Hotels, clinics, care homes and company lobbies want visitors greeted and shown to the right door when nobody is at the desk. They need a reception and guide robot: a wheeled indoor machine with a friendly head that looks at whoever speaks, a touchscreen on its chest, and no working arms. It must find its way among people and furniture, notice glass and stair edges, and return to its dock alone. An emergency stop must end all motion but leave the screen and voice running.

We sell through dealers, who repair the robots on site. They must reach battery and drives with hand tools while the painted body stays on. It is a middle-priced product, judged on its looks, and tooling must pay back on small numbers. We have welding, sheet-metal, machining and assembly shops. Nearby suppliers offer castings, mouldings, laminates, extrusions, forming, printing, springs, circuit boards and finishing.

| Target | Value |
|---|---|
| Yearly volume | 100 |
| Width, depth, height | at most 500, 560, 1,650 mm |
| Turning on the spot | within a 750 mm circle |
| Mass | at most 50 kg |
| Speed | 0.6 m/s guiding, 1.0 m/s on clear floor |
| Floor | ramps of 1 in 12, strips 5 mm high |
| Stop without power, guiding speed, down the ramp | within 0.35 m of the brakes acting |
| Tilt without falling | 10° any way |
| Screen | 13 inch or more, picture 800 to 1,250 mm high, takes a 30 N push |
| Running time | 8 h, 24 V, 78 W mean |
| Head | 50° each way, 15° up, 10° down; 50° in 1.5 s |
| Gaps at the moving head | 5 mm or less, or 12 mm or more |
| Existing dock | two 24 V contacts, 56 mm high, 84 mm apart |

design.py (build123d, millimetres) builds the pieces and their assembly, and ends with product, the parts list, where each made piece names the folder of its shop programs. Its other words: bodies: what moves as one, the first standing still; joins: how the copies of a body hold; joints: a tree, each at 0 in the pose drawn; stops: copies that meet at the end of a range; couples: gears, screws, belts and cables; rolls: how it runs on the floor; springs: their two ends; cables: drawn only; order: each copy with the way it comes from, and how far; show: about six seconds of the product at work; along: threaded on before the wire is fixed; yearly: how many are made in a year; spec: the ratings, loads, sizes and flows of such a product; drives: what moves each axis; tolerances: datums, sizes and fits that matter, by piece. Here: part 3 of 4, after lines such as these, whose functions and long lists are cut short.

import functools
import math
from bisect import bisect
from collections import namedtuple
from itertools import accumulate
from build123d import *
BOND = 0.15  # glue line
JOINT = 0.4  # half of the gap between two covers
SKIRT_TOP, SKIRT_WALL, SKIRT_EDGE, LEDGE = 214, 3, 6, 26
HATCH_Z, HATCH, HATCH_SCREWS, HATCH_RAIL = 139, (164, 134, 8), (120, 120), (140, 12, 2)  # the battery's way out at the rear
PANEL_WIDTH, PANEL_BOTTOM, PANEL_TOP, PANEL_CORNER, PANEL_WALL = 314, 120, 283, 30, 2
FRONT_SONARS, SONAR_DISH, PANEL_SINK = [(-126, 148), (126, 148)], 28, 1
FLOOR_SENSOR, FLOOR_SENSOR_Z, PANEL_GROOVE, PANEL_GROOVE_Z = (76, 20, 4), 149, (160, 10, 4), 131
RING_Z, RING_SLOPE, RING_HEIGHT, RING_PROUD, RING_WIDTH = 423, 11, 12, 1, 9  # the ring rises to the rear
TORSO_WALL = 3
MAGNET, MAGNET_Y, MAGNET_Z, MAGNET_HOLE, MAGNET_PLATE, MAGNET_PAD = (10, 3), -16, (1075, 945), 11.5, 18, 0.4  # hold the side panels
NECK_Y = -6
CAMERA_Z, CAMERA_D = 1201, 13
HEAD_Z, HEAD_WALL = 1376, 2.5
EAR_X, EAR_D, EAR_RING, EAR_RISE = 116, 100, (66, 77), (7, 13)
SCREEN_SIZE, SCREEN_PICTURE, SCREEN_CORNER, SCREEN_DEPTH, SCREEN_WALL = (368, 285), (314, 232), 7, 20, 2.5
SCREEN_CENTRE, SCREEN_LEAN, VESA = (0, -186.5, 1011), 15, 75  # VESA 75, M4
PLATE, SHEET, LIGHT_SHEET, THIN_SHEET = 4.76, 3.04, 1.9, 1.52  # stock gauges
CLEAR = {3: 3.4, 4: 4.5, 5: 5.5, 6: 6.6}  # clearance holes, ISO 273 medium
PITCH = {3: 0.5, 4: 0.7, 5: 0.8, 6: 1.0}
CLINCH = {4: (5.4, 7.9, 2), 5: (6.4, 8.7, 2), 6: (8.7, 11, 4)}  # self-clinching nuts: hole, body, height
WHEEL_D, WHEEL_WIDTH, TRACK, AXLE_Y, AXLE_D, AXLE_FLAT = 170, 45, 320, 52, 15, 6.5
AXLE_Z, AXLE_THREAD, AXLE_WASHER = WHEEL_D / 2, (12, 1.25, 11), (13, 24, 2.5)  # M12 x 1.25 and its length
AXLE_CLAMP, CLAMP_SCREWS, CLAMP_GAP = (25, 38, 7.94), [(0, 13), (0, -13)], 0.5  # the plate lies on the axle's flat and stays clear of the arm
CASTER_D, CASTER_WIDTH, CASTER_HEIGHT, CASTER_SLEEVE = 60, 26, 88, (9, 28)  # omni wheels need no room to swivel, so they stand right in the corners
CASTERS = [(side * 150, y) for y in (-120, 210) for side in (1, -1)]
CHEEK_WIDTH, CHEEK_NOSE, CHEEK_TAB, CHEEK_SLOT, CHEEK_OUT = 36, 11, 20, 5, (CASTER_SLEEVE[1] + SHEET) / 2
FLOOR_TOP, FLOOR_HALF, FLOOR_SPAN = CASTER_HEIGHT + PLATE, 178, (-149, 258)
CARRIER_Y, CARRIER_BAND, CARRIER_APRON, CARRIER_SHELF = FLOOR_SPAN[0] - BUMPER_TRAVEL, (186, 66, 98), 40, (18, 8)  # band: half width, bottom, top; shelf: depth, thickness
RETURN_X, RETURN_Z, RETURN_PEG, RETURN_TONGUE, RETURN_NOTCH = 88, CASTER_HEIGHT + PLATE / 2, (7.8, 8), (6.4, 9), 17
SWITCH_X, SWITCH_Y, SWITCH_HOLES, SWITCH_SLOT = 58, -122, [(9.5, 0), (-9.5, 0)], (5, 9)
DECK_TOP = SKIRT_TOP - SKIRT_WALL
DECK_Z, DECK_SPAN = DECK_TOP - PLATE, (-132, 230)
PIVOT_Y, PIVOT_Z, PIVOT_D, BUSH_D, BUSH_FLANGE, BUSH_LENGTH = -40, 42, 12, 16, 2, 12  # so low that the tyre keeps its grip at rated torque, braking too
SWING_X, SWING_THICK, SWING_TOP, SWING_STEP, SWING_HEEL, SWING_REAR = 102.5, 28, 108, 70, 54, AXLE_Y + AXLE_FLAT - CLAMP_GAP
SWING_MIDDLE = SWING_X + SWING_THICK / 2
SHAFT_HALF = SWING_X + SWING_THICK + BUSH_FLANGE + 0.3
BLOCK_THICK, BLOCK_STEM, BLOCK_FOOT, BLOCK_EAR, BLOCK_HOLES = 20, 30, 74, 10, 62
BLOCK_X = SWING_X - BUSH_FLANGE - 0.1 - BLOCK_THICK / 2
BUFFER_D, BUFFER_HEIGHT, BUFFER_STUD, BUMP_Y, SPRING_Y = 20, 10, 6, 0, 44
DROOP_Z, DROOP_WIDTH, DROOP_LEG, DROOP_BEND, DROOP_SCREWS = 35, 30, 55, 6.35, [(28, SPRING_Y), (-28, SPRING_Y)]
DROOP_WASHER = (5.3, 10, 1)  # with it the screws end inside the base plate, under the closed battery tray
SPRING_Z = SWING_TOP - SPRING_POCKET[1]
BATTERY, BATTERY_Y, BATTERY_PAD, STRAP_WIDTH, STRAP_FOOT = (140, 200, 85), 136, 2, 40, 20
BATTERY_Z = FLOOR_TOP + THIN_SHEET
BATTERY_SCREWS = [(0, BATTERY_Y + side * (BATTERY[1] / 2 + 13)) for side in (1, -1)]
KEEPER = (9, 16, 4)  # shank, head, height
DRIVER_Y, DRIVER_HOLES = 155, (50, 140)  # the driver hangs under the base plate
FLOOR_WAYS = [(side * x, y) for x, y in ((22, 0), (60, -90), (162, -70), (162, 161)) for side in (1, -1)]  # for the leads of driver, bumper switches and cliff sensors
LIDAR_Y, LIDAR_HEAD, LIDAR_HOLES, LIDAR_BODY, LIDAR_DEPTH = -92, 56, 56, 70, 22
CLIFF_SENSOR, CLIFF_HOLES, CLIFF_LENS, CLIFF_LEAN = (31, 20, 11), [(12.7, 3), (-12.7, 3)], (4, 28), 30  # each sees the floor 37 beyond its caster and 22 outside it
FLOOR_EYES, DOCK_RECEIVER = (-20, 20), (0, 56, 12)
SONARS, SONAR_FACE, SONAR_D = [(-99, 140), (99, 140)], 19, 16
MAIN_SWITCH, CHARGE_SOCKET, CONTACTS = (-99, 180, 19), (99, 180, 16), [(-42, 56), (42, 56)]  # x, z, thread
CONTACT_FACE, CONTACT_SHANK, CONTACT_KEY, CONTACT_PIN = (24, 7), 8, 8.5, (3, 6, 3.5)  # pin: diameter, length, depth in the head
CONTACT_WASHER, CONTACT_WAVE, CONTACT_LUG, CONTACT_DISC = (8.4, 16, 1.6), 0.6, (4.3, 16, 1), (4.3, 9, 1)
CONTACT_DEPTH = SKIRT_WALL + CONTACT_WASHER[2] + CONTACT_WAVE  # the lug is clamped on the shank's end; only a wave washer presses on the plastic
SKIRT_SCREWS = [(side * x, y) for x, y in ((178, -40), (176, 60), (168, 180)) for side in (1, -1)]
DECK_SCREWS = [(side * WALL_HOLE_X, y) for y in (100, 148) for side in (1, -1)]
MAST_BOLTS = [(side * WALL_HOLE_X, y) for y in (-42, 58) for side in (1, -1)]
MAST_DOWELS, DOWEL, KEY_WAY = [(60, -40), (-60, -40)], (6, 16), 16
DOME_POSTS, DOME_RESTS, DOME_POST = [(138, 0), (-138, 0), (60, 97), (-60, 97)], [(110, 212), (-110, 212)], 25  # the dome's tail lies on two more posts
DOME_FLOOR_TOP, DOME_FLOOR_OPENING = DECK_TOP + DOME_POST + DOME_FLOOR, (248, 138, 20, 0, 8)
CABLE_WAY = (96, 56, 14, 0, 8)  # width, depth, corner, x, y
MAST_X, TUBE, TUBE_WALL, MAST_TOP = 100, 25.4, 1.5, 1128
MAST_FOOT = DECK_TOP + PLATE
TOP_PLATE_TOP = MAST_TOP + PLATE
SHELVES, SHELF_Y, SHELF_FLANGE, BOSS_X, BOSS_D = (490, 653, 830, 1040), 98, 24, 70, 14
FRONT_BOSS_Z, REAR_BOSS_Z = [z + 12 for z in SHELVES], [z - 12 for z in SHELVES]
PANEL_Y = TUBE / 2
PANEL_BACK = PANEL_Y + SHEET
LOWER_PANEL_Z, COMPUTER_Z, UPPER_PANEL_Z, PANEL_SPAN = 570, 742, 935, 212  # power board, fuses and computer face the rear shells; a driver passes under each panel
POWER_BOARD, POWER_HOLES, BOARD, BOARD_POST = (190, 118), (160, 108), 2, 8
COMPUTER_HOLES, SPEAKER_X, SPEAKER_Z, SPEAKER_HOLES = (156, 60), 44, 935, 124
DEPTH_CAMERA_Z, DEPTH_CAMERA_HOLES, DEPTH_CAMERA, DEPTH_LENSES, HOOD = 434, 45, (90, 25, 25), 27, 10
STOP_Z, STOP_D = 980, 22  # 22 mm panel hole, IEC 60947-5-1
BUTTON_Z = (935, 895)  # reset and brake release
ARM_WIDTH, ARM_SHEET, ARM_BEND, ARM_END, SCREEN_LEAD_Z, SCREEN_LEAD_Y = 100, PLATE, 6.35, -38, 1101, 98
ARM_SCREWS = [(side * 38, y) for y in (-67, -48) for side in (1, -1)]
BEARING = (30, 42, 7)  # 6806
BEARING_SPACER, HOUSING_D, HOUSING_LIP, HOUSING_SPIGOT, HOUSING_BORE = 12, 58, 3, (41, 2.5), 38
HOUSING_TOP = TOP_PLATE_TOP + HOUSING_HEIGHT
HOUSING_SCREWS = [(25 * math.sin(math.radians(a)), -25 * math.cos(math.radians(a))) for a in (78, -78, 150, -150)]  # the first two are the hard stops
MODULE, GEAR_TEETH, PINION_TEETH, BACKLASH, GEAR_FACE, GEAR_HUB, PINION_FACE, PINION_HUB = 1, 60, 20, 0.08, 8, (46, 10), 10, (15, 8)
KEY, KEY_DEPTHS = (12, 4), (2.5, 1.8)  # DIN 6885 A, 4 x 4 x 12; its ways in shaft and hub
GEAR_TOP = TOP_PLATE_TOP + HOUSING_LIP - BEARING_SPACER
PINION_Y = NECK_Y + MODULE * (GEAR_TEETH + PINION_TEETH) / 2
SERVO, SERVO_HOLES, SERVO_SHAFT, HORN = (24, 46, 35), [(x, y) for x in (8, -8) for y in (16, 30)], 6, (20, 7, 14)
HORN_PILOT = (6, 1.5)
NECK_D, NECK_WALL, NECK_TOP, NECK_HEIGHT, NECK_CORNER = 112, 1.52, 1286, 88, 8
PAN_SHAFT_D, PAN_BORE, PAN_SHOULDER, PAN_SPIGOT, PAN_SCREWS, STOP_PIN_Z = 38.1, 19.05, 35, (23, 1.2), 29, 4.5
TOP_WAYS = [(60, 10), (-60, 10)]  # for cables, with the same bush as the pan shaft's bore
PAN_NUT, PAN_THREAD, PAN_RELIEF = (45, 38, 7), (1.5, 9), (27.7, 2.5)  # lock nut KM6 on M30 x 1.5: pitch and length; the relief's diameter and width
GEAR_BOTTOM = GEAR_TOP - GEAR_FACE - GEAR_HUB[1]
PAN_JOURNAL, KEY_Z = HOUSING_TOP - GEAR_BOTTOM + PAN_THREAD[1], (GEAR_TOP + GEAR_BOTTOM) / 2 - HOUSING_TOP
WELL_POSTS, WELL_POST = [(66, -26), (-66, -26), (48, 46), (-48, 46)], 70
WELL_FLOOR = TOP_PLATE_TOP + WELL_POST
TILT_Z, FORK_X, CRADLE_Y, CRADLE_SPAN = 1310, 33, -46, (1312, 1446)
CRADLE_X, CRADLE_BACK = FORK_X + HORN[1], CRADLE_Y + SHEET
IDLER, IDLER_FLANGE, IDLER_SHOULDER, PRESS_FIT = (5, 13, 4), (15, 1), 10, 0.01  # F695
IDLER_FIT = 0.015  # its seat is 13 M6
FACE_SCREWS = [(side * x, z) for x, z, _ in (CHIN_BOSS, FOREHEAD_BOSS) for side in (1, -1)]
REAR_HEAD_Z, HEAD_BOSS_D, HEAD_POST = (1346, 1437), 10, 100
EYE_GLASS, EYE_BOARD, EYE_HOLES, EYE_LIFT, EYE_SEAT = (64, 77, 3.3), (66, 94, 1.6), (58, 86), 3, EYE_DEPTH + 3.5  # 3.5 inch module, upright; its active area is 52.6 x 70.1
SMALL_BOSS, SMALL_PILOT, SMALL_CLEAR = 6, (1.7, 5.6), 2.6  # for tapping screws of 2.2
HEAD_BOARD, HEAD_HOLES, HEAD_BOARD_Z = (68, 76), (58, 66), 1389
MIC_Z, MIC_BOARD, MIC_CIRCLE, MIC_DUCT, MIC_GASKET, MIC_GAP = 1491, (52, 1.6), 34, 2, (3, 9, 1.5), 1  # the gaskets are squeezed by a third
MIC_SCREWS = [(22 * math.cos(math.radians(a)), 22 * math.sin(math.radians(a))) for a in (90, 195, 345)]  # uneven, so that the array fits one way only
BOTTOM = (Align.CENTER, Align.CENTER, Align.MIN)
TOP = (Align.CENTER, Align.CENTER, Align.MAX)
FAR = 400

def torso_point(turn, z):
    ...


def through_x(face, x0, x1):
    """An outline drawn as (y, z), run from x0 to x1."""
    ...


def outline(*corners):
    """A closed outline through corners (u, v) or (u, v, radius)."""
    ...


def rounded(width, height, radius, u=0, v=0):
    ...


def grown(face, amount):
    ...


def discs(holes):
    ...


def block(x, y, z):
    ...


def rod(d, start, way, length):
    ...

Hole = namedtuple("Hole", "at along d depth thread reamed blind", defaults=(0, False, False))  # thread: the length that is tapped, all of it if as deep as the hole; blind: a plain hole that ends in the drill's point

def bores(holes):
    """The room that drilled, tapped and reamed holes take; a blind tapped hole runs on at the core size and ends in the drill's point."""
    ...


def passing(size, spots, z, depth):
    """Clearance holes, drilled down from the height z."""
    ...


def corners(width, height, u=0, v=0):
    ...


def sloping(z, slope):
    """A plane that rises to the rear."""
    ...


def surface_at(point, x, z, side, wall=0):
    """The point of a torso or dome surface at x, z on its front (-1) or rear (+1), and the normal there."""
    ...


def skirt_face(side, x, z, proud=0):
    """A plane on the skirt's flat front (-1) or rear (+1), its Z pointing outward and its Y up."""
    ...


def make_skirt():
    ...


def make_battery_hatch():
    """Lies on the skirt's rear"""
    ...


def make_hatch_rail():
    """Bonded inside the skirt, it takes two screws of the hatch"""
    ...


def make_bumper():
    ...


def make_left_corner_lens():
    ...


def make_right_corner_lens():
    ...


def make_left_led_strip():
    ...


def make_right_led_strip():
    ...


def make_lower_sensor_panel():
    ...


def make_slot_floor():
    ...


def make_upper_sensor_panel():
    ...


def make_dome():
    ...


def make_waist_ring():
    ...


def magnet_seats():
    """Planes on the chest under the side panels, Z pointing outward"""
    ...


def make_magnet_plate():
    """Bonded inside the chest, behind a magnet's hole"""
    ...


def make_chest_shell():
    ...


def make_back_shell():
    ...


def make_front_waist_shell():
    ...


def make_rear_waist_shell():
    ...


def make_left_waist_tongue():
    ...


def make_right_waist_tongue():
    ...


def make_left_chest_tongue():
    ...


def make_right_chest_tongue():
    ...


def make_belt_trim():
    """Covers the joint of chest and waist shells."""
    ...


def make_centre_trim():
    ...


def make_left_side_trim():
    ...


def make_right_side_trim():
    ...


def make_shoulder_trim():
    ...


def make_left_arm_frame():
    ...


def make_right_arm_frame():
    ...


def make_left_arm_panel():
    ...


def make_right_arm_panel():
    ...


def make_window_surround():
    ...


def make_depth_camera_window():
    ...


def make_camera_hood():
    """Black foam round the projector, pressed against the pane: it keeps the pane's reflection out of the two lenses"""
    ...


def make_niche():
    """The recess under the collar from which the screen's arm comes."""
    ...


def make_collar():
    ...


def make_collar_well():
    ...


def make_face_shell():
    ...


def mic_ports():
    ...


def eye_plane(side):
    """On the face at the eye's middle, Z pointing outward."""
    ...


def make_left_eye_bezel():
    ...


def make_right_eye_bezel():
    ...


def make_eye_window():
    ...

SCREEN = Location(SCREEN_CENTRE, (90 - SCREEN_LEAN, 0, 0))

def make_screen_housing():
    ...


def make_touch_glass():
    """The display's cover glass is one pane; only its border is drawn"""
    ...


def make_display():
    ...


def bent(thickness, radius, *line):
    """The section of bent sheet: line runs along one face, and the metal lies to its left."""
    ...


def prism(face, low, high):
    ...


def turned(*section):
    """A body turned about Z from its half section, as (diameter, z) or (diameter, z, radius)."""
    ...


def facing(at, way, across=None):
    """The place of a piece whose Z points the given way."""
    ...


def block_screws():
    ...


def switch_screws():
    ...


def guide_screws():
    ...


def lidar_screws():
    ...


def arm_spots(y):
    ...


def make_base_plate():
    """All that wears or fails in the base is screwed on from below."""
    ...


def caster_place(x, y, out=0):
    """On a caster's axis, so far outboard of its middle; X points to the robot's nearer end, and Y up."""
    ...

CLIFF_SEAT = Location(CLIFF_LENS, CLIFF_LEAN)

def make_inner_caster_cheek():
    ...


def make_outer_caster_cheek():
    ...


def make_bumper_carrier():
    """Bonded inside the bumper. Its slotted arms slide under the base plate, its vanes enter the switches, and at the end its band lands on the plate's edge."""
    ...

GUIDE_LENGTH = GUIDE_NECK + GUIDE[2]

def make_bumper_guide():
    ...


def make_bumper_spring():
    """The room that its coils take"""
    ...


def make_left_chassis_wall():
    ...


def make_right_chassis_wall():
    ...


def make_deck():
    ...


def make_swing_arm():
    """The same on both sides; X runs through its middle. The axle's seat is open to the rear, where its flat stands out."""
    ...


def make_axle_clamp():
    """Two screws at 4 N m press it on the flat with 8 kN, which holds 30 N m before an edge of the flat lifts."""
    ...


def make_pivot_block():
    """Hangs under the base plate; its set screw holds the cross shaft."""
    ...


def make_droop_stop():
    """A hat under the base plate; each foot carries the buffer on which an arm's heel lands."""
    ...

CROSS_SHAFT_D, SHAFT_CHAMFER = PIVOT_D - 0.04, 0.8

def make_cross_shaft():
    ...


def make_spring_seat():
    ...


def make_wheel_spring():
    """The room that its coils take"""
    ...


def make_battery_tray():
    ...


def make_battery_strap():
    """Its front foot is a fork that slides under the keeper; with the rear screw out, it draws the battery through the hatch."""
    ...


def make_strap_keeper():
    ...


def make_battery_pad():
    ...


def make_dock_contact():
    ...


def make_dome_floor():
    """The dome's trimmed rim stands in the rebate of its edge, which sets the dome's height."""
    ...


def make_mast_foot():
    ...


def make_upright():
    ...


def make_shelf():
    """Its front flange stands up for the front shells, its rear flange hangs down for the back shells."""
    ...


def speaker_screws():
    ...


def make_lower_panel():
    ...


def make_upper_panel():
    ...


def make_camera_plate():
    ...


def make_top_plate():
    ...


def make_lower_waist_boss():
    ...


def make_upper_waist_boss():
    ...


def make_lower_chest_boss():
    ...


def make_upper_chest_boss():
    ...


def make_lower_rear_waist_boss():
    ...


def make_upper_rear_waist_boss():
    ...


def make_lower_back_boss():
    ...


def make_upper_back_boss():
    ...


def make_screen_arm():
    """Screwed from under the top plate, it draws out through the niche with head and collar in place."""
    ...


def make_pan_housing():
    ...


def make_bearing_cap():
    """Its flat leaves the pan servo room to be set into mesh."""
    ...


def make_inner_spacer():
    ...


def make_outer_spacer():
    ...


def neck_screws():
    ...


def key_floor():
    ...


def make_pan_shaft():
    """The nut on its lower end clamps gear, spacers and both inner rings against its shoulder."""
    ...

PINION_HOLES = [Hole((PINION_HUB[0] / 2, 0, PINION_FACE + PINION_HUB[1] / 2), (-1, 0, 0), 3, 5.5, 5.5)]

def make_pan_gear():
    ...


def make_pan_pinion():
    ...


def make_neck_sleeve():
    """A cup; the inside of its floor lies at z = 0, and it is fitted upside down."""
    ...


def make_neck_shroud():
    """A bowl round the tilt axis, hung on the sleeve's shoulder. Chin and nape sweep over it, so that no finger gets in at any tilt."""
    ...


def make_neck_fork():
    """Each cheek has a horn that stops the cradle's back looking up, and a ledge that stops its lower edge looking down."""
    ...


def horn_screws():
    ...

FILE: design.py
def cradle_holes():
    threads = [Hole((x, CRADLE_Y, z), (0, 1, 0), 3, SHEET, SHEET) for x, z in corners(*HEAD_HOLES, 0, HEAD_BOARD_Z)]
    seat = Hole((-CRADLE_X - SHEET, NECK_Y, TILT_Z), (1, 0, 0), IDLER[1] - IDLER_FIT, SHEET, 0, True)
    pilot = Hole((CRADLE_X, NECK_Y, TILT_Z), (1, 0, 0), HORN_PILOT[0], SHEET, reamed=True)  # reamed through the seat
    return [seat, pilot, *threads, *(Hole((0, CRADLE_Y, z), (0, 1, 0), CLINCH[4][0], SHEET) for z in REAR_HEAD_Z)]


def make_head_cradle():
    (low, high), outside, flange = CRADLE_SPAN, CRADLE_X + SHEET, CRADLE_Y + 22
    cheek = outline((CRADLE_Y - 1, low), (flange - 4, low), (NECK_Y - 10, TILT_Z - 14, 8), (NECK_Y + 14, TILT_Z - 14, 12), (NECK_Y + 14, TILT_Z + 12, 12), (flange, TILT_Z + 56, 20), (flange, high, 5), (CRADLE_Y - 1, high))
    with BuildPart() as cradle:
        add(prism(bent(SHEET, SHEET + 1, (-outside, 30), (-outside, CRADLE_Y), (outside, CRADLE_Y), (outside, 30)), 1200, 1500))
        add(through_x(cheek, -FAR, FAR), mode=Mode.INTERSECT)
        with BuildSketch(Plane.YZ.offset(CRADLE_X)):
            add(discs([(NECK_Y + y, TILT_Z + z, CLEAR[3]) for y, z in horn_screws()]))
        extrude(amount=SHEET, mode=Mode.SUBTRACT)
        with BuildSketch(Plane.XZ.offset(-CRADLE_Y)):
            add(discs([(*spot, CLEAR[4]) for spot in FACE_SCREWS]))
            add(rounded(36, 46, 8, 0, HEAD_BOARD_Z))
        extrude(amount=-SHEET, mode=Mode.SUBTRACT)
        add(bores(cradle_holes()), mode=Mode.SUBTRACT)
    return cradle.part


# ---------------------------------------------------------------- circuit boards, bare
def bare_board(size, holes):
    with BuildPart() as board:
        with BuildSketch():
            RectangleRounded(*size, 3)
            with GridLocations(*holes, 2, 2):
                Circle(1.6, mode=Mode.SUBTRACT)
        extrude(amount=BOARD)
    return board.part


def make_power_board():
    return bare_board(POWER_BOARD, POWER_HOLES)


def make_head_board():
    return bare_board(HEAD_BOARD, HEAD_HOLES)


def make_hub_stator():
    """Z points outward from the swing arm's inner face; the flat faces +X."""
    wheel, (thread, _, length) = TRACK / 2 - SWING_X, AXLE_THREAD
    axle = [(7, -length), (thread - 1.5, -length), (thread, 0.75 - length), (thread, 0.5), (AXLE_D - 1, 0.5), (AXLE_D - 0.02, 1), (AXLE_D - 0.02, SWING_THICK)]
    with BuildPart() as stator:
        add(turned(*axle, (24, SWING_THICK), (24, wheel - 15), (124, wheel - 15), (124, wheel + 15), (0, wheel + 15), (0, wheel), (7, wheel)))
        add(block((AXLE_FLAT, 20), (-10, 10), (-1, SWING_THICK - 1)), mode=Mode.SUBTRACT)
    return stator.part


def make_hub_wheel():
    half = WHEEL_WIDTH / 2
    with BuildPart() as wheel:
        with BuildSketch(Plane.XZ):
            add(outline((12.03, -half), (WHEEL_D / 2, -half, 9), (WHEEL_D / 2, half, 9), (62, half), (58, half - 3), (0, half - 3), (0, 15.2), (62.5, 15.2), (62.5, -15.2), (12.03, -15.2)))
        revolve(axis=Axis.Z)
    return wheel.part


def make_caster_wheel():
    """Two rows of five barrel rollers, drawn as one with their hub"""
    count, thick, half, rim = 5, CASTER_WIDTH / 4 - 0.2, 10, CASTER_D / 2
    pin, end = rim - thick, math.sqrt(rim**2 - half**2)
    with BuildPart(mode=Mode.PRIVATE) as roller:
        with BuildSketch():
            with BuildLine():
                Polyline((end, -half), (pin, -half), (pin, half), (end, half))
                ThreePointArc((end, half), (rim, 0), (end, -half))
            make_face()
        revolve(axis=Axis((pin, 0, 0), (0, 1, 0)))
    with BuildPart() as wheel:
        Cylinder(pin - thick - 1, CASTER_WIDTH)
        for row, z in enumerate((CASTER_WIDTH / 4, -CASTER_WIDTH / 4)):
            with BuildSketch(Plane.XY.offset(z)):
                Circle(end - 1.5)
            extrude(amount=2.5, both=True)
            with Locations((0, 0, z)), PolarLocations(0, count, row * 180 / count):
                add(roller.part)
        Cylinder(CASTER_SLEEVE[0] / 2 + 0.03, CASTER_WIDTH, mode=Mode.SUBTRACT)
    return wheel.part


def make_caster_sleeve():
    """The inner rings of the wheel's two ball bearings, with their spacers."""
    (d, length), collar = CASTER_SLEEVE, CASTER_WIDTH / 2 + 0.05
    with BuildPart() as sleeve:
        add(turned((6.1, -length / 2), (d + 3, -length / 2), (d + 3, -collar), (d, -collar), (d, collar), (d + 3, collar), (d + 3, length / 2), (6.1, length / 2)))
    return sleeve.part


def flanged_case(size, flange, spots, screw=3):
    """A case that stands on z = 0, with a foot 2 thick for its screws."""
    with BuildPart() as case:
        with BuildSketch():
            RectangleRounded(*size[:2], 4)
        extrude(amount=size[2])
        Box(*flange, 2, align=BOTTOM)
        add(bores(passing(screw, spots, 2, 2)), mode=Mode.SUBTRACT)
    return case.part


def make_motor_driver():
    return flanged_case((90, 126, 31), (70, 152), corners(*DRIVER_HOLES), 4)


def make_cliff_sensor():
    """It looks along -Y from the origin."""
    with BuildPart() as sensor:
        with BuildSketch():
            RectangleRounded(*CLIFF_SENSOR[:2], 1, align=(Align.CENTER, Align.MIN))
            with Locations(*CLIFF_HOLES):
                Circle(CLEAR[3] / 2, mode=Mode.SUBTRACT)
        extrude(amount=CLIFF_SENSOR[2] / 2, both=True)
        add([rod(7, (x, 0, 0), (0, 1, 0), 0.5) for x in (4, -4)], mode=Mode.SUBTRACT)
    return sensor.part


def make_bumper_switch():
    """Its beam crosses the slot, and the vane runs through along Y."""
    height = SWITCH_SLOT[1] + 2
    with BuildPart() as switch:
        Box(25, 6.4, 2, align=BOTTOM)
        Box(12.6, 6.4, height, align=BOTTOM)
        with Locations((0, 0, height)):
            Box(SWITCH_SLOT[0], 6.4, SWITCH_SLOT[1], align=TOP, mode=Mode.SUBTRACT)
        add(bores(passing(3, SWITCH_HOLES, 2, 2)), mode=Mode.SUBTRACT)
    return switch.part


def make_floor_sensor():
    """Its dark pane lies in the black panel; both barrels pass through the skirt."""
    with BuildPart() as sensor:
        extrude(grown(rounded(*FLOOR_SENSOR), -JOINT), amount=PANEL_WALL - PANEL_SINK)
        with Locations(*((x, 0) for x in FLOOR_EYES)):
            Cylinder(SONAR_D / 2 - 0.75, 16, align=TOP)
    return sensor.part


def make_navigation_controller():
    return flanged_case((140, 76, 40), (168, 74), corners(*COMPUTER_HOLES))


def make_interaction_computer():
    return flanged_case((144, 100, 28), (168, 74), corners(*COMPUTER_HOLES))


def make_speaker():
    with BuildPart() as speaker:
        add(flanged_case((62, 108, 100), (30, SPEAKER_HOLES + 12), [(0, SPEAKER_HOLES / 2), (0, -SPEAKER_HOLES / 2)]))
        with Locations((0, 0, 100)):
            Cone(8, 26, 7, align=TOP, mode=Mode.SUBTRACT)
    return speaker.part


def make_battery():
    with BuildPart() as battery:
        Box(*BATTERY, align=BOTTOM)
        fillet(battery.edges(), 3)
    return battery.part


def threaded(spots, z, way, size, depth):
    """The tapped holes of a bought unit, for product."""
    return [{"male": False, "d": size, "pitch": PITCH[size], "from": [x, y, z], "to": [x, y, z + way * depth]} for x, y in spots]


def make_lidar():
    with BuildPart() as lidar:
        with BuildSketch():
            RectangleRounded(LIDAR_BODY, LIDAR_BODY, 8)
            with GridLocations(LIDAR_HOLES, LIDAR_HOLES, 2, 2):
                Circle(CLEAR[3] / 2, mode=Mode.SUBTRACT)
        extrude(amount=-LIDAR_DEPTH)
        Cylinder(LIDAR_HEAD / 2, 27, align=BOTTOM)
        fillet(lidar.edges().sort_by(Axis.Z)[-1], 3)
    return lidar.part


def make_depth_camera():
    with BuildPart() as camera:
        with BuildSketch():
            SlotOverall(*DEPTH_CAMERA[:2])
        extrude(amount=DEPTH_CAMERA[2])
        with Locations((0, 0, DEPTH_CAMERA[2])), GridLocations(DEPTH_LENSES, 0, 3, 1):
            Cylinder(4, 1, align=TOP, mode=Mode.SUBTRACT)
        with GridLocations(DEPTH_CAMERA_HOLES, 0, 2, 1):
            Cylinder(1.5, 6, align=BOTTOM, mode=Mode.SUBTRACT)
    return camera.part


def make_collar_camera():
    with BuildPart() as camera:
        add(turned((0, -20), (CAMERA_D, -20), (CAMERA_D, 0), (CAMERA_D - 3, 0), (5, -1.5), (0, -1)))
    return camera.part


def sleeved_sensor(hole, face):
    with BuildPart() as sensor:
        add(turned((0, -18), (hole - 2, -18), (hole - 1, -5), (hole + 0.4, -4), (hole + 0.4, 0), (face, 0), (face, 2.2), (0, 2.2)))  # the sleeve is squeezed in its hole
    return sensor.part


def make_ultrasonic_sensor():
    return sleeved_sensor(SONAR_D, SONAR_FACE)


def make_dock_receiver():
    return sleeved_sensor(DOCK_RECEIVER[2], DOCK_RECEIVER[2] + 3)


def panel_fitting(thread, length, *head):
    with BuildPart() as fitting:
        add(turned((0, -length), (thread - 3, -length), (thread - 3, -12), (thread, -12), (thread, 0), *head))
    return fitting.part


def panel_nut(thread):
    with BuildPart() as nut:
        with BuildSketch():
            RegularPolygon(thread / 2 + 2.5, 6, major_radius=False)
            Circle(thread / 2, mode=Mode.SUBTRACT)
        extrude(amount=3)
    return nut.part


def push_switch():
    return panel_fitting(MAIN_SWITCH[2], 28, (23, 0), (21, 2), (15, 2), (15, 3), (0, 3))


def make_charge_socket():
    return panel_fitting(CHARGE_SOCKET[2], 18, (20, 0), (20, 2), (16, 2), (16, 7), (12, 7), (12, 1), (0, 1))


def make_stop_button():
    return panel_fitting(STOP_D, 42, (29, 0), (29, 8), (20, 8), (20, 13), (40, 13), (40, 20), (32, 25), (0, 26))

def servo_case():
    """Its output face lies at z = 0, with the output on the Z axis."""
    width, length, height = SERVO
    with BuildPart() as case:
        add(prism(rounded(width, length, 2, 0, length / 2 - 10), -height, 0))
        Cylinder(4.03, 8, align=TOP, mode=Mode.SUBTRACT)
        with Locations(*SERVO_HOLES):
            Cylinder(1.5, 7, align=TOP, mode=Mode.SUBTRACT)
    return case.part


def make_pan_servo_output():
    with BuildPart() as output:
        Cylinder(4, 8, align=TOP)
        Cylinder(SERVO_SHAFT / 2 - 0.01, 25, align=BOTTOM)
        add(block((2.5, 5), (-5, 5), (8, 26)), mode=Mode.SUBTRACT)
    return output.part


def make_tilt_servo_horn():
    with BuildPart() as horn:
        add(turned((0, -8), (8, -8), (8, 0.5), (HORN[0], 0.5), (HORN[0], HORN[1]), (0, HORN[1])))
        with Locations((0, 0, HORN[1])):
            Cylinder(HORN_PILOT[0] / 2 - 0.02, HORN_PILOT[1], align=BOTTOM)
        chamfer(horn.edges().sort_by(Axis.Z)[-1], 0.4)
        with Locations(*((x, y, HORN[1]) for x, y in horn_screws())):
            Cylinder(1.5, 6, align=TOP, mode=Mode.SUBTRACT)
    return horn.part


def make_eye_display():
    """The glass stands on the board's face at z = 0; the socket is behind."""
    with BuildPart() as display:
        with BuildSketch():
            RectangleRounded(*EYE_BOARD[:2], 2)
            with GridLocations(*EYE_HOLES, 2, 2):
                Circle(SMALL_CLEAR / 2, mode=Mode.SUBTRACT)
        extrude(amount=-EYE_BOARD[2])
        Box(*EYE_GLASS, align=BOTTOM)
        Box(6, 14, EYE_BOARD[2] + 6, align=TOP)
    return display.part


def make_led_ring():
    with BuildPart() as ring:
        add(turned((EAR_RING[0] + 0.6, 1.7), (EAR_RING[1] - 0.6, 1.7), (EAR_RING[1] - 0.6, 3.9), (EAR_RING[0] + 0.6, 3.9)))
    return ring.part


def make_microphone_array():
    """Four bottom-port microphones and two sockets hang under the board."""
    d, thick = MIC_BOARD
    with BuildPart() as array:
        Cylinder(d / 2, thick, align=TOP)
        with Locations(*mic_ports()):
            Box(4, 3, thick + 1, align=TOP)
            Cylinder(0.5, thick, align=TOP, mode=Mode.SUBTRACT)
        with GridLocations(24, 0, 2, 1):
            Box(5, 9, 5, align=TOP)
        with Locations(*MIC_SCREWS):
            Cylinder(SMALL_CLEAR / 2, thick, align=TOP, mode=Mode.SUBTRACT)
    return array.part


# ---------------------------------------------------------------- standard parts
def plain_ring(bore, outside, height):
    with BuildPart() as ring:
        Cylinder(outside / 2, height, align=BOTTOM)
        Cylinder(bore / 2, height, align=BOTTOM, mode=Mode.SUBTRACT)
    return ring.part


def bearing_ring(bore, outside, width, inner):
    """Both rings of a ball bearing reach to the middle of the balls' room, 1 in from each face."""
    band, middle = (outside - bore) * 0.3, (outside + bore) / 2
    face, edge, lip = (bore, bore + band, middle - 0.05) if inner else (outside, outside - band, middle + 0.05)
    with BuildPart() as ring:
        add(turned((face, 0, 0.3), (edge, 0), (edge, 1), (lip, 1), (lip, width - 1), (edge, width - 1), (edge, width), (face, width, 0.3)))
    return ring.part


def make_pivot_bush():
    with BuildPart() as bush:
        outside = BUSH_D + 0.04  # r7, for an H7 seat
        add(turned((PIVOT_D, BUSH_FLANGE), (22, BUSH_FLANGE), (22, 0), (outside, 0), (outside, -BUSH_LENGTH), (PIVOT_D, -BUSH_LENGTH)))
        rims = bush.edges().filter_by(GeomType.CIRCLE).group_by(Axis.Z)
        chamfer(rims[0] + rims[-1], 0.4)
    return bush.part


def make_buffer():
    with BuildPart() as buffer:
        Cylinder(BUFFER_D / 2, BUFFER_HEIGHT, align=BOTTOM)
        Cylinder(3, BUFFER_STUD, align=TOP)
    return buffer.part


def clinch_nut(size):
    hole, body, height = CLINCH[size]
    with BuildPart() as nut:
        add(turned((size, -0.9), (hole, -0.9), (hole, 0), (body, 0), (body, height), (size, height)))
    return nut.part


def hex_nut(size, flats, height, collar=0):
    """ISO 4035, or with the collar of its nylon ring ISO 7040."""
    points, edge = flats / math.cos(math.radians(30)), flats / 16
    crest = [(0.94 * flats, height), (0.8 * flats, height + collar)] if collar else []
    with BuildPart() as nut:
        with BuildSketch():
            RegularPolygon(flats / 2, 6, major_radius=False)
        extrude(amount=height + collar)
        add(turned((size, 0), (flats - 0.1, 0), (points + 0.1, edge), (points + 0.1, height - edge), (flats - 0.1, height), *crest, (size, height + collar)), mode=Mode.INTERSECT)
    return nut.part


def make_pan_nut():
    outside, face, height = PAN_NUT
    with BuildPart() as nut:
        add(turned((BEARING[0], 0), (face, 0), (outside, 2), (outside, height), (BEARING[0], height)))
        with PolarLocations(outside / 2, 4, 45):
            Box(4, 5, height, align=BOTTOM, mode=Mode.SUBTRACT)
    return nut.part


def make_gear_key():
    with BuildPart() as key:
        with BuildSketch():
            SlotOverall(*KEY)
        extrude(amount=KEY[1])
    return key.part


def make_idler_outer_ring():
    """The face of its flange lies at z = 0."""
    (_, outside, width), (flange, thick) = IDLER, IDLER_FLANGE
    with BuildPart() as ring:
        add(turned((8, 0), (flange, 0), (flange, thick), (outside, thick), (outside, width - 0.3), (outside - 0.6, width), (8, width)))
    return ring.part


def make_idler_screw():
    """A shoulder screw; its shoulder seats at z = 0, and the bearing finds its own place along it."""
    d, top = IDLER[0] - 0.01, IDLER_SHOULDER + 4
    with BuildPart() as pin:
        add(turned((0, -6), (3.2, -6), (4, -5.6), (4, 0), (d, 0), (d, IDLER_SHOULDER), (9, IDLER_SHOULDER), (9, top), (0, top)))
        with BuildSketch(Plane.XY.offset(top)):
            RegularPolygon(1.25, 6, major_radius=False)
        extrude(amount=-2.5, mode=Mode.SUBTRACT)
    return pin.part


def dowel(d, length):
    """ISO 2338"""
    with BuildPart() as pin:
        Cylinder(d / 2, length, align=BOTTOM)
        chamfer(pin.edges().filter_by(GeomType.CIRCLE), d / 10)
    return pin.part


def make_magnet():
    with BuildPart() as magnet:
        Cylinder(MAGNET[0] / 2, MAGNET[1], align=BOTTOM)
    return magnet.part


def make_cable_bush():
    """For a 3/4 inch hole; its sprung fingers are left out"""
    with BuildPart() as bush:
        add(turned((15.9, 1.6), (21, 1.6), (21, 0), (PAN_BORE, 0), (PAN_BORE, -8.7), (15.9, -8.7)))
    return bush.part


def make_edge_guard():
    """Lines the cable way through the mast's foot and the deck."""
    with BuildPart() as guard:
        add(prism(grown(rounded(*CABLE_WAY), 4), MAST_FOOT, MAST_FOOT + 1.5))
        add(prism(grown(rounded(*CABLE_WAY), -BOND), DECK_Z - 1, MAST_FOOT))
        add(prism(grown(rounded(*CABLE_WAY), -1.5), DECK_Z - 2, MAST_FOOT + 2), mode=Mode.SUBTRACT)
    return guard.part


def hex_post(size, length):
    """Male and female: the stud points to -Z."""
    with BuildPart() as post:
        with BuildSketch():
            RegularPolygon({3: 5.5, 4: 7}[size] / 2, 6, major_radius=False)
        extrude(amount=length)
        Cylinder(size / 2, size + 2, align=TOP)
        with Locations((0, 0, length)):
            Cylinder(size / 2, min(length - 2, 10), align=TOP, mode=Mode.SUBTRACT)
    return post.part


def post_piece(size, length):
    stud = {"male": True, "d": size, "pitch": PITCH[size], "from": [0, 0, 0], "to": [0, 0, -size - 2]}
    return {"bought": f"hexagon spacer M{size} x {length}, male and female", "finish": "nickel", "material": "brass C360", "threads": [stud, *threaded([(0, 0)], length, -1, size, min(length - 2, 10))]}


@functools.cache
def screw(kind, size, length):
    """A cap (ISO 4762), button (ISO 7380), set (ISO 4026) or tapping screw; the shank points to -Z."""
    wide, high = {"cap": ({3: 5.5, 4: 7, 5: 8.5, 6: 10}.get(size), size), "button": (1.9 * size, 0.55 * size), "tapping": (1.9 * size, 0.83 * size), "set": (0, 0)}[kind]
    tip = (0.19 * size, 0.8 * size) if kind == "tapping" else (0.78 * size, 0.11 * size)
    head = {"cap": [(wide, 0), (wide, 0.9 * high), (0.9 * wide, high), (0, high)], "set": [(0, 0)]}.get(kind) or [(wide, 0), (wide, 0.15 * high), (0.85 * wide, 0.55 * high), (0.55 * wide, high), (0, high)]
    with BuildPart() as part:
        add(turned((0, -length), (tip[0], -length), (size, tip[1] - length), (size, 0), *head))
        with BuildSketch(Plane.XY.offset(high)):
            RegularPolygon(size * (0.4 if kind == "cap" else 0.28), 6, major_radius=False)
        extrude(amount=-0.45 * size, mode=Mode.SUBTRACT)
    return part.part


# ---------------------------------------------------------------- places
SIDES, UP, DOWN, FRONT, REAR = (1, -1), (0, 0, 1), (0, 0, -1), (0, -1, 0), (0, 1, 0)
HERE = Location()
NECK = Pos(0, NECK_Y, 0)
BEARING_Z = (TOP_PLATE_TOP + HOUSING_LIP, HOUSING_TOP - BEARING[2])
GEAR = facing((0, NECK_Y, GEAR_TOP), DOWN, (1, 0, 0))
PINION_TURN = Rot(0, 0, -2.5 * 360 / PINION_TEETH)
PINION = facing((0, PINION_Y, GEAR_TOP + (PINION_FACE - GEAR_FACE) / 2), DOWN, (1, 0, 0)) * PINION_TURN
TILT_SERVO = facing((FORK_X, NECK_Y, TILT_Z), (1, 0, 0), DOWN)
IDLER_X = -CRADLE_X - SHEET - IDLER_FLANGE[1]
POWER = facing((0, PANEL_BACK + BOARD_POST, LOWER_PANEL_Z), REAR, (-1, 0, 0))
HEAD_PCB = facing((0, CRADLE_BACK + BOARD_POST, HEAD_BOARD_Z), REAR, (-1, 0, 0))
COMPUTERS = [facing((0, PANEL_Y, LOWER_PANEL_Z), FRONT, (1, 0, 0)), facing((0, PANEL_BACK, COMPUTER_Z), REAR, (-1, 0, 0))]
PANELS = [facing((0, PANEL_Y, z), REAR, (-1, 0, 0)) for z in (LOWER_PANEL_Z, COMPUTER_Z, UPPER_PANEL_Z)]
EARS = [facing((side * (EAR_X + BOND / 2), NECK_Y, HEAD_Z), (side, 0, 0), (0, side, 0)) for side in SIDES]
EYE_DISPLAYS = [eye_plane(side).location * Pos(0, EYE_LIFT, -EYE_SEAT) for side in SIDES]
CLIFF_SENSORS = [caster_place(x, y, CHEEK_OUT + (SHEET + CLIFF_SENSOR[2]) / 2) * CLIFF_SEAT for x, y in CASTERS]
AXLE_CLAMPS = [facing((side * SWING_MIDDLE, AXLE_Y + AXLE_FLAT, AXLE_Z), REAR, (-1, 0, 0)) for side in SIDES]
STOP_Y = torso_point(math.pi / 2, STOP_Z)[1]
BUTTONS = [Plane(spot, z_dir=normal) for spot, normal in (surface_at(torso_point, 0, z, 1) for z in BUTTON_Z)]
CAMERA_Y = -110
HATCH_FACE = skirt_face(1, 0, HATCH_Z)
SONAR_SEATS = [*(skirt_face(1, *spot) for spot in SONARS), *(skirt_face(-1, *spot, BOND / 2 + PANEL_WALL - PANEL_SINK) for spot in FRONT_SONARS)]


def upright(spots, z, way=UP):
    return [facing((x, y, z), way) for x, y in spots]


def on(place, spots, z=0):
    return [place * Pos(x, y, z) for x, y in spots]


def outboard(places, out, way=1):
    """So far outboard of each place, Z pointing away from the robot's middle, or toward it (-1)."""
    return [facing(place.position + (side * out, 0, 0), (side * way, 0, 0)) for place in places for side in SIDES if side * place.position.X > 0]


def grub_places(place, holes, length, shaft):
    """Set screws whose tips bear on a shaft of that radius."""
    return [place * facing(Vector(0, 0, h.at[2]) - Vector(h.along) * (shaft + length), -Vector(h.along)) for h in holes]


def behind_contacts(depth):
    """Places inside the skirt, Z pointing inward."""
    return [skirt_face(1, *spot).offset(-depth).location * Rot(180, 0, 0) for spot in CONTACTS]


def copies(part, places):
    return [place * part for place in places]


if __name__ == "__main__":
    m3x6, m3x8 = (screw("button", 3, length) for length in (6, 8))
    m4x6, m4x8, m4x10, m4x12 = (screw("button", 4, length) for length in (6, 8, 10, 12))
    m5x8, m5x10, m5x16, m6x12 = (screw("button", size, length) for size, length in ((5, 8), (5, 10), (5, 16), (6, 12)))
    tapping, small_tapping = screw("tapping", 4.2, 13), screw("tapping", 2.2, 6.5)
    casters = [caster_place(*spot) for spot in CASTERS]
    assembly = Compound(children=[
        HERE * make_base_plate(),  # Base plate-1
        HERE * make_left_chassis_wall(),  # Left chassis wall-1
        HERE * make_right_chassis_wall(),  # Right chassis wall-1
        *copies(clinch_nut(6), upright(MAST_BOLTS + DECK_SCREWS, DECK_Z - SHEET, DOWN)),  # Wall nut
        *copies(make_inner_caster_cheek(), [caster_place(*spot, -CHEEK_OUT) for spot in CASTERS]),  # Inner caster cheek
        *copies(make_outer_caster_cheek(), [caster_place(*spot, CHEEK_OUT) for spot in CASTERS]),  # Outer caster cheek
        *copies(make_caster_sleeve(), casters),  # Caster sleeve
        *copies(make_caster_wheel(), [facing((x, y, CASTER_D / 2), (x, 0, 0), DOWN) for x, y in CASTERS]),  # Caster wheel
        *copies(screw("cap", 6, 45), outboard(casters, -CHEEK_OUT - SHEET / 2, -1)),  # Caster bolt
        *copies(hex_nut(6, 10, 5.2, 1.8), outboard(casters, CHEEK_OUT + SHEET / 2)),  # Caster nut
        *copies(make_pivot_block(), [Pos(side * BLOCK_X, 0, 0) for side in SIDES]),  # Pivot block
        *copies(screw("cap", 5, 16), upright(block_screws(), CASTER_HEIGHT - BLOCK_EAR, DOWN)),  # Block screw, thread lock
        *copies(screw("set", 6, 12), [facing((side * BLOCK_X, PIVOT_Y + CROSS_SHAFT_D / 2 + 12, PIVOT_Z), REAR) for side in SIDES]),  # Block set screw, thread lock
        facing((0, PIVOT_Y, PIVOT_Z), (1, 0, 0)) * make_cross_shaft(),  # Cross shaft-1
        *copies(make_swing_arm(), [Pos(side * SWING_MIDDLE, 0, 0) for side in SIDES]),  # Swing arm
        *copies(make_pivot_bush(), [facing((side * SWING_MIDDLE + end * SWING_THICK / 2, PIVOT_Y, PIVOT_Z), (end, 0, 0)) for side in SIDES for end in SIDES]),  # Pivot bush
        HERE * make_droop_stop(),  # Droop stop-1
        *copies(plain_ring(*DROOP_WASHER), upright(DROOP_SCREWS, CASTER_HEIGHT - PLATE, DOWN)),  # Droop stop washer
        *copies(m5x10, upright(DROOP_SCREWS, CASTER_HEIGHT - PLATE - DROOP_WASHER[2], DOWN)),  # Droop stop screw, thread lock
        *copies(make_buffer(), upright(arm_spots(SPRING_Y), DROOP_Z) + upright(arm_spots(BUMP_Y), CASTER_HEIGHT, DOWN)),  # Rubber buffer
        *copies(make_hub_stator(), [facing((side * SWING_X, AXLE_Y, AXLE_Z), (side, 0, 0), REAR) for side in SIDES]),  # Hub motor stator
        *copies(make_hub_wheel(), [facing((side * TRACK / 2, AXLE_Y, AXLE_Z), (side, 0, 0), REAR) for side in SIDES]),  # Hub motor wheel
        *copies(make_axle_clamp(), AXLE_CLAMPS),  # Axle clamp
        *copies(screw("cap", 5, 20), [spot for place in AXLE_CLAMPS for spot in on(place, CLAMP_SCREWS, AXLE_CLAMP[2])]),  # Axle clamp screw, thread lock
        *copies(plain_ring(*AXLE_WASHER), [facing((side * SWING_X, AXLE_Y, AXLE_Z), (-side, 0, 0)) for side in SIDES]),  # Axle washer
        *copies(hex_nut(AXLE_THREAD[0], 18, 6), [facing((side * (SWING_X - AXLE_WASHER[2]), AXLE_Y, AXLE_Z), (-side, 0, 0)) for side in SIDES]),  # Axle nut, thread lock
        *copies(plain_ring(6.4, 18, 1.6), [facing((side * SHAFT_HALF, PIVOT_Y, PIVOT_Z), (side, 0, 0)) for side in SIDES]),  # Shaft washer
        *copies(m6x12, [facing((side * (SHAFT_HALF + 1.6), PIVOT_Y, PIVOT_Z), (side, 0, 0)) for side in SIDES]),  # Shaft screw, thread lock
        *copies(make_wheel_spring(), upright(arm_spots(SPRING_Y), SPRING_Z)),  # Wheel spring
        facing((0, DRIVER_Y, CASTER_HEIGHT), DOWN, (1, 0, 0)) * make_motor_driver(),  # Motor driver-1
        *copies(m4x6, upright(corners(*DRIVER_HOLES, 0, DRIVER_Y), CASTER_HEIGHT - 2, DOWN)),  # Driver screw, thread lock
        *copies(make_cliff_sensor(), CLIFF_SENSORS),  # Cliff sensor
        *copies(screw("button", 3, 14), outboard([spot for place in CLIFF_SENSORS for spot in on(place, CLIFF_HOLES)], CLIFF_SENSOR[2] / 2)),  # Cliff sensor screw
        *copies(make_bumper_switch(), [facing((side * SWITCH_X, SWITCH_Y, CASTER_HEIGHT), DOWN, (1, 0, 0)) for side in SIDES]),  # Bumper switch
        *copies(m3x6, upright(switch_screws(), CASTER_HEIGHT - 2, DOWN)),  # Bumper switch screw
        HERE * make_battery_tray(),  # Battery tray-1
        Pos(0, BATTERY_Y, BATTERY_Z) * make_battery(),  # Battery-1
        Pos(0, BATTERY_Y, BATTERY_Z + BATTERY[2]) * make_battery_pad(),  # Battery pad-1
        HERE * make_battery_strap(),  # Battery strap-1
        Pos(*BATTERY_SCREWS[1], BATTERY_Z) * make_strap_keeper(),  # Strap keeper-1
        Pos(*BATTERY_SCREWS[1], BATTERY_Z + KEEPER[2]) * m5x10,  # Keeper screw, thread lock-1
        Pos(*BATTERY_SCREWS[0], BATTERY_Z + THIN_SHEET) * m5x8,  # Strap screw, thread lock-1
        HERE * make_deck(),  # Deck-1
        *copies(make_spring_seat(), upright(arm_spots(SPRING_Y), DECK_Z, DOWN)),  # Spring seat
        *copies(m5x16, upright(arm_spots(SPRING_Y), DECK_TOP)),  # Seat screw
        Pos(0, LIDAR_Y, DECK_Z) * make_lidar(),  # Lidar-1
        *copies(screw("cap", 3, 25), upright(lidar_screws(), DECK_Z - LIDAR_DEPTH, DOWN)),  # Lidar screw
        *copies(m6x12, upright(DECK_SCREWS, DECK_TOP)),  # Deck screw, thread lock
        HERE * make_skirt(),  # Skirt-1
        HERE * make_bumper(),  # Bumper-1
        HERE * make_bumper_carrier(),  # Bumper carrier-1
        *copies(make_bumper_spring(), [facing((side * RETURN_X, CARRIER_Y, RETURN_Z), REAR) for side in SIDES]),  # Bumper spring
        *copies(make_bumper_guide(), upright(guide_screws(), CASTER_HEIGHT, DOWN)),  # Bumper guide
        *copies(m5x16, upright(guide_screws(), CASTER_HEIGHT - GUIDE_LENGTH, DOWN)),  # Guide screw, thread lock
        skirt_face(-1, 0, SKIRT_TOP, BOND / 2).location * make_lower_sensor_panel(),  # Lower sensor panel-1
        *copies(make_ultrasonic_sensor(), [seat.location for seat in SONAR_SEATS]),  # Ultrasonic sensor
        skirt_face(-1, 0, FLOOR_SENSOR_Z, BOND / 2).location * make_floor_sensor(),  # Floor sensor-1
        skirt_face(1, *DOCK_RECEIVER[:2]).location * make_dock_receiver(),  # Dock receiver-1
        HERE * make_left_led_strip(),  # Left LED strip-1
        HERE * make_right_led_strip(),  # Right LED strip-1
        HERE * make_left_corner_lens(),  # Left corner lens-1
        HERE * make_right_corner_lens(),  # Right corner lens-1
        skirt_face(1, *MAIN_SWITCH[:2]).location * push_switch(),  # Main switch-1
        skirt_face(1, *MAIN_SWITCH[:2]).offset(-SKIRT_WALL - 3).location * panel_nut(MAIN_SWITCH[2]),  # Switch nut-1
        skirt_face(1, *CHARGE_SOCKET[:2]).location * make_charge_socket(),  # Charge socket-1
        skirt_face(1, *CHARGE_SOCKET[:2]).offset(-SKIRT_WALL - 3).location * panel_nut(CHARGE_SOCKET[2]),  # Socket nut-1
        *copies(make_dock_contact(), [skirt_face(1, *spot).location for spot in CONTACTS]),  # Dock contact
        *copies(plain_ring(1.8, *CONTACT_PIN[:2]), [place * Pos(0, -CONTACT_KEY) for place in behind_contacts(-CONTACT_PIN[2])]),  # Contact pin
        *copies(plain_ring(*CONTACT_WASHER), behind_contacts(SKIRT_WALL)),  # Contact washer
        *copies(plain_ring(*CONTACT_WASHER[:2], 0.5), behind_contacts(SKIRT_WALL + CONTACT_WASHER[2])),  # Contact wave washer
        *copies(plain_ring(*CONTACT_LUG), behind_contacts(CONTACT_DEPTH)),  # Contact lug
        *copies(plain_ring(*CONTACT_DISC), behind_contacts(CONTACT_DEPTH + CONTACT_LUG[2])),  # Contact lock washer
        *copies(m4x8, behind_contacts(CONTACT_DEPTH + CONTACT_LUG[2] + CONTACT_DISC[2])),  # Contact screw
        *copies(make_hatch_rail(), on(HATCH_FACE.location, [(0, side * HATCH_SCREWS[1] / 2) for side in SIDES], -SKIRT_WALL - BOND / 2 - PLATE)),  # Hatch rail
        HATCH_FACE.location * make_battery_hatch(),  # Battery hatch-1
        *copies(m4x10, on(HATCH_FACE.location, corners(*HATCH_SCREWS), PANEL_WALL)),  # Hatch screw
        *copies(m4x8, upright(SKIRT_SCREWS, SKIRT_TOP)),  # Skirt screw
        Pos(0, 0, SKIRT_TOP + BOND / 2) * make_slot_floor(),  # Slot floor-1
        *copies(hex_post(4, DOME_POST), upright(DOME_POSTS + DOME_RESTS, DECK_TOP)),  # Dome post
        HERE * make_dome(),  # Dome-1
        HERE * make_dome_floor(),  # Dome floor-1
        HERE * make_upper_sensor_panel(),  # Upper sensor panel-1
        sloping(RING_Z, RING_SLOPE).location * make_waist_ring(),  # Waist ring-1
        *copies(m4x12, upright(DOME_POSTS, DOME_FLOOR_TOP)),  # Dome screw
        *copies(dowel(*DOWEL), upright(MAST_DOWELS, DECK_Z)),  # Mast dowel
        HERE * make_mast_foot(),  # Mast foot-1
        *copies(make_upright(), [Pos(side * MAST_X, 0, MAST_FOOT) for side in SIDES]),  # Upright
        *copies(make_shelf(), [Pos(0, 0, z) for z in SHELVES]),  # Shelf
        *copies(clinch_nut(4), [facing((side * BOSS_X, SHELF_Y - LIGHT_SHEET, z), FRONT) for z in REAR_BOSS_Z for side in SIDES]),  # Shelf nut
        *copies(make_lower_panel(), PANELS[:2]),  # Lower panel
        PANELS[2] * make_upper_panel(),  # Upper panel-1
        facing((0, -SHELF_Y, DEPTH_CAMERA_Z), FRONT, (1, 0, 0)) * make_camera_plate(),  # Camera plate-1
        HERE * make_top_plate(),  # Top plate-1
        HERE * make_edge_guard(),  # Edge guard-1
        *copies(make_cable_bush(), [*upright(TOP_WAYS, TOP_PLATE_TOP), facing((0, NECK_Y, HOUSING_TOP - PAN_JOURNAL), DOWN), Pos(0, NECK_Y, NECK_TOP + SHEET), *upright(FLOOR_WAYS, FLOOR_TOP)]),  # Cable bush
        *copies(screw("cap", 6, 20), upright(MAST_BOLTS, MAST_FOOT)),  # Mast bolt, thread lock
        COMPUTERS[0] * make_navigation_controller(),  # Navigation controller-1
        COMPUTERS[1] * make_interaction_computer(),  # Interaction computer-1
        *copies(m3x6, [spot for place in COMPUTERS for spot in on(place, corners(*COMPUTER_HOLES), 2)]),  # Computer screw
        *copies(hex_post(3, BOARD_POST), on(POWER, corners(*POWER_HOLES), -BOARD_POST)),  # Power board post
        POWER * make_power_board(),  # Power board-1
        *copies(m3x6, on(POWER, corners(*POWER_HOLES), BOARD)),  # Power board screw
        *copies(make_speaker(), on(PANELS[2], [(side * SPEAKER_X, SPEAKER_Z - UPPER_PANEL_Z) for side in SIDES], SHEET)),  # Speaker
        *copies(m3x6, on(PANELS[2], speaker_screws(), SHEET + 2)),  # Speaker screw
        facing((0, -SHELF_Y - LIGHT_SHEET, DEPTH_CAMERA_Z), FRONT, (1, 0, 0)) * make_depth_camera(),  # Depth camera-1
        facing((0, -SHELF_Y - LIGHT_SHEET - DEPTH_CAMERA[2], DEPTH_CAMERA_Z), FRONT, (1, 0, 0)) * make_camera_hood(),  # Camera hood-1
        *copies(m3x6, [facing((side * DEPTH_CAMERA_HOLES / 2, -SHELF_Y, DEPTH_CAMERA_Z), REAR) for side in SIDES]),  # Camera screw
        NECK * Pos(0, 0, TOP_PLATE_TOP) * make_pan_housing(),  # Pan housing-1
        *copies(bearing_ring(*BEARING, False), upright([(0, NECK_Y)], BEARING_Z[0]) + upright([(0, NECK_Y)], BEARING_Z[1])),  # Pan bearing outer ring
        *copies(bearing_ring(*BEARING, True), upright([(0, NECK_Y)], BEARING_Z[0]) + upright([(0, NECK_Y)], BEARING_Z[1])),  # Pan bearing inner ring
        NECK * Pos(0, 0, BEARING_Z[0] + BEARING[2]) * make_outer_spacer(),  # Outer spacer-1
        *copies(make_inner_spacer(), [NECK * Pos(0, 0, z) for z in (BEARING_Z[0] + BEARING[2], GEAR_TOP)]),  # Inner spacer
        NECK * Pos(0, 0, HOUSING_TOP) * make_bearing_cap(),  # Bearing cap-1
        *copies(screw("cap", 4, 35), on(NECK, HOUSING_SCREWS, HOUSING_TOP + THIN_SHEET)),  # Housing screw, thread lock
        NECK * Pos(0, 0, HOUSING_TOP) * make_pan_shaft(),  # Pan shaft-1
        facing((0, NECK_Y - 12, HOUSING_TOP + STOP_PIN_Z), FRONT) * dowel(4, 16),  # Stop pin-1
        GEAR * make_pan_gear(),  # Pan gear-1
        NECK * Pos(0, 0, HOUSING_TOP) * key_floor().location * make_gear_key(),  # Gear key-1
        facing((0, NECK_Y, GEAR_BOTTOM), DOWN) * make_pan_nut(),  # Pan shaft nut, thread lock-1
        facing((0, PINION_Y, TOP_PLATE_TOP), DOWN, (-1, 0, 0)) * servo_case(),  # Pan servo case-1
        facing((0, PINION_Y, TOP_PLATE_TOP), DOWN, (1, 0, 0)) * PINION_TURN * make_pan_servo_output(),  # Pan servo output-1
        *copies(m3x8, upright([(x, y + PINION_Y) for x, y in SERVO_HOLES], MAST_TOP, DOWN)),  # Pan servo screw, thread lock
        PINION * make_pan_pinion(),  # Pan pinion-1
        *copies(screw("set", 3, 5), grub_places(PINION, PINION_HOLES, 5, 2.5)),  # Pinion set screw, thread lock
        *copies(hex_post(4, WELL_POST), upright(WELL_POSTS, TOP_PLATE_TOP)),  # Well post
        HERE * make_front_waist_shell(),  # Front waist shell-1
        HERE * make_left_waist_tongue(),  # Left waist tongue-1
        HERE * make_right_waist_tongue(),  # Right waist tongue-1
        HERE * make_lower_waist_boss(),  # Lower waist boss-1
        HERE * make_upper_waist_boss(),  # Upper waist boss-1
        HERE * make_chest_shell(),  # Chest shell-1
        HERE * make_left_chest_tongue(),  # Left chest tongue-1
        HERE * make_right_chest_tongue(),  # Right chest tongue-1
        HERE * make_lower_chest_boss(),  # Lower chest boss-1
        HERE * make_upper_chest_boss(),  # Upper chest boss-1
        HERE * make_niche(),  # Niche-1
        *copies(make_magnet_plate(), [seat.offset(-MAGNET_PAD - MAGNET[1] - THIN_SHEET).location for seat in magnet_seats()]),  # Magnet plate
        *copies(tapping, [facing((side * BOSS_X, LIGHT_SHEET - SHELF_Y, z), REAR) for z in FRONT_BOSS_Z for side in SIDES]),  # Front shell screw
        SCREEN * make_screen_housing(),  # Screen housing-1

        SCREEN * make_display(),  # Display-1
        SCREEN * make_touch_glass(),  # Touch glass-1
        HERE * make_screen_arm(),  # Screen arm-1
        *copies(screw("button", 4, 14), on(SCREEN * Rot(180, 0, 0), corners(VESA, VESA), SCREEN_DEPTH + ARM_SHEET)),  # VESA screw
        *copies(clinch_nut(5), upright(ARM_SCREWS, TOP_PLATE_TOP + ARM_SHEET)),  # Screen arm nut
        *copies(screw("cap", 5, 12), upright(ARM_SCREWS, MAST_TOP, DOWN)),  # Screen arm screw, thread lock
        HERE * make_rear_waist_shell(),  # Rear waist shell-1
        HERE * make_lower_rear_waist_boss(),  # Lower rear waist boss-1
        HERE * make_upper_rear_waist_boss(),  # Upper rear waist boss-1
        HERE * make_back_shell(),  # Back shell-1
        HERE * make_lower_back_boss(),  # Lower back boss-1
        HERE * make_upper_back_boss(),  # Upper back boss-1
        facing((0, STOP_Y, STOP_Z), REAR) * make_stop_button(),  # Emergency stop button-1
        facing((0, STOP_Y - TORSO_WALL - 0.3, STOP_Z), FRONT) * panel_nut(STOP_D),  # Stop button nut-1
        BUTTONS[0].location * push_switch(),  # Reset button-1
        BUTTONS[1].location * push_switch(),  # Brake release button-1
        *copies(panel_nut(MAIN_SWITCH[2]), [seat.offset(-TORSO_WALL - 3.3).location for seat in BUTTONS]),  # Button nut
        *copies(screw("cap", 4, 8), [facing((side * BOSS_X, SHELF_Y + 3, z), REAR) for z in REAR_BOSS_Z for side in SIDES]),  # Rear shell screw
        HERE * make_depth_camera_window(),  # Depth camera window-1
        HERE * make_window_surround(),  # Window surround-1
        HERE * make_belt_trim(),  # Belt trim-1
        HERE * make_centre_trim(),  # Centre trim-1
        HERE * make_left_side_trim(),  # Left side trim-1
        HERE * make_right_side_trim(),  # Right side trim-1
        *copies(make_shoulder_trim(), [Rot(0, 0, 0), Rot(0, 0, 180)]),  # Shoulder trim
        HERE * make_left_arm_frame(),  # Left arm frame-1
        HERE * make_right_arm_frame(),  # Right arm frame-1
        HERE * make_left_arm_panel(),  # Left arm panel-1
        HERE * make_right_arm_panel(),  # Right arm panel-1
        *copies(make_magnet(), [seat.offset(-MAGNET_PAD - MAGNET[1]).location for seat in magnet_seats()]),  # Panel magnet
        HERE * make_collar(),  # Collar-1
        HERE * make_collar_well(),  # Collar well-1
        facing((0, CAMERA_Y, CAMERA_Z), FRONT) * make_collar_camera(),  # Collar camera-1
        *copies(m4x8, upright(WELL_POSTS, WELL_FLOOR + 2)),  # Well screw
        facing((0, NECK_Y, NECK_TOP - NECK_WALL), DOWN, (1, 0, 0)) * make_neck_sleeve(),  # Neck sleeve-1
        HERE * make_neck_shroud(),  # Neck shroud-1
        HERE * make_neck_fork(),  # Neck fork-1
        *copies(screw("cap", 4, 12), on(NECK, neck_screws(), NECK_TOP + SHEET)),  # Neck screw, thread lock
        TILT_SERVO * servo_case(),  # Tilt servo case-1
        TILT_SERVO * make_tilt_servo_horn(),  # Tilt servo horn-1
        *copies(m3x8, on(TILT_SERVO, SERVO_HOLES, SHEET)),  # Tilt servo screw, thread lock
        HERE * make_head_cradle(),  # Head cradle-1
        *copies(clinch_nut(4), [facing((0, CRADLE_Y, z), FRONT) for z in REAR_HEAD_Z]),  # Cradle nut
        *copies(m3x8, on(TILT_SERVO, horn_screws(), HORN[1] + SHEET)),  # Horn screw, thread lock
        facing((IDLER_X, NECK_Y, TILT_Z), (1, 0, 0)) * make_idler_outer_ring(),  # Idler bearing outer ring-1
        facing((IDLER_X, NECK_Y, TILT_Z), (1, 0, 0)) * plain_ring(IDLER[0], 7.6, IDLER[2]),  # Idler bearing inner ring-1
        facing((-FORK_X - SHEET, NECK_Y, TILT_Z), (-1, 0, 0)) * make_idler_screw(),  # Idler screw, thread lock-1
        *copies(hex_post(3, BOARD_POST), on(HEAD_PCB, corners(*HEAD_HOLES), -BOARD_POST)),  # Head board post
        HEAD_PCB * make_head_board(),  # Head board-1
        *copies(m3x6, on(HEAD_PCB, corners(*HEAD_HOLES), BOARD)),  # Head board screw
        HERE * make_face_shell(),  # Face shell-1
        HERE * make_left_eye_bezel(),  # Left eye bezel-1
        HERE * make_right_eye_bezel(),  # Right eye bezel-1
        *copies(make_eye_window(), [eye_plane(side).location for side in SIDES]),  # Eye window
        *copies(make_eye_display(), EYE_DISPLAYS),  # Eye display
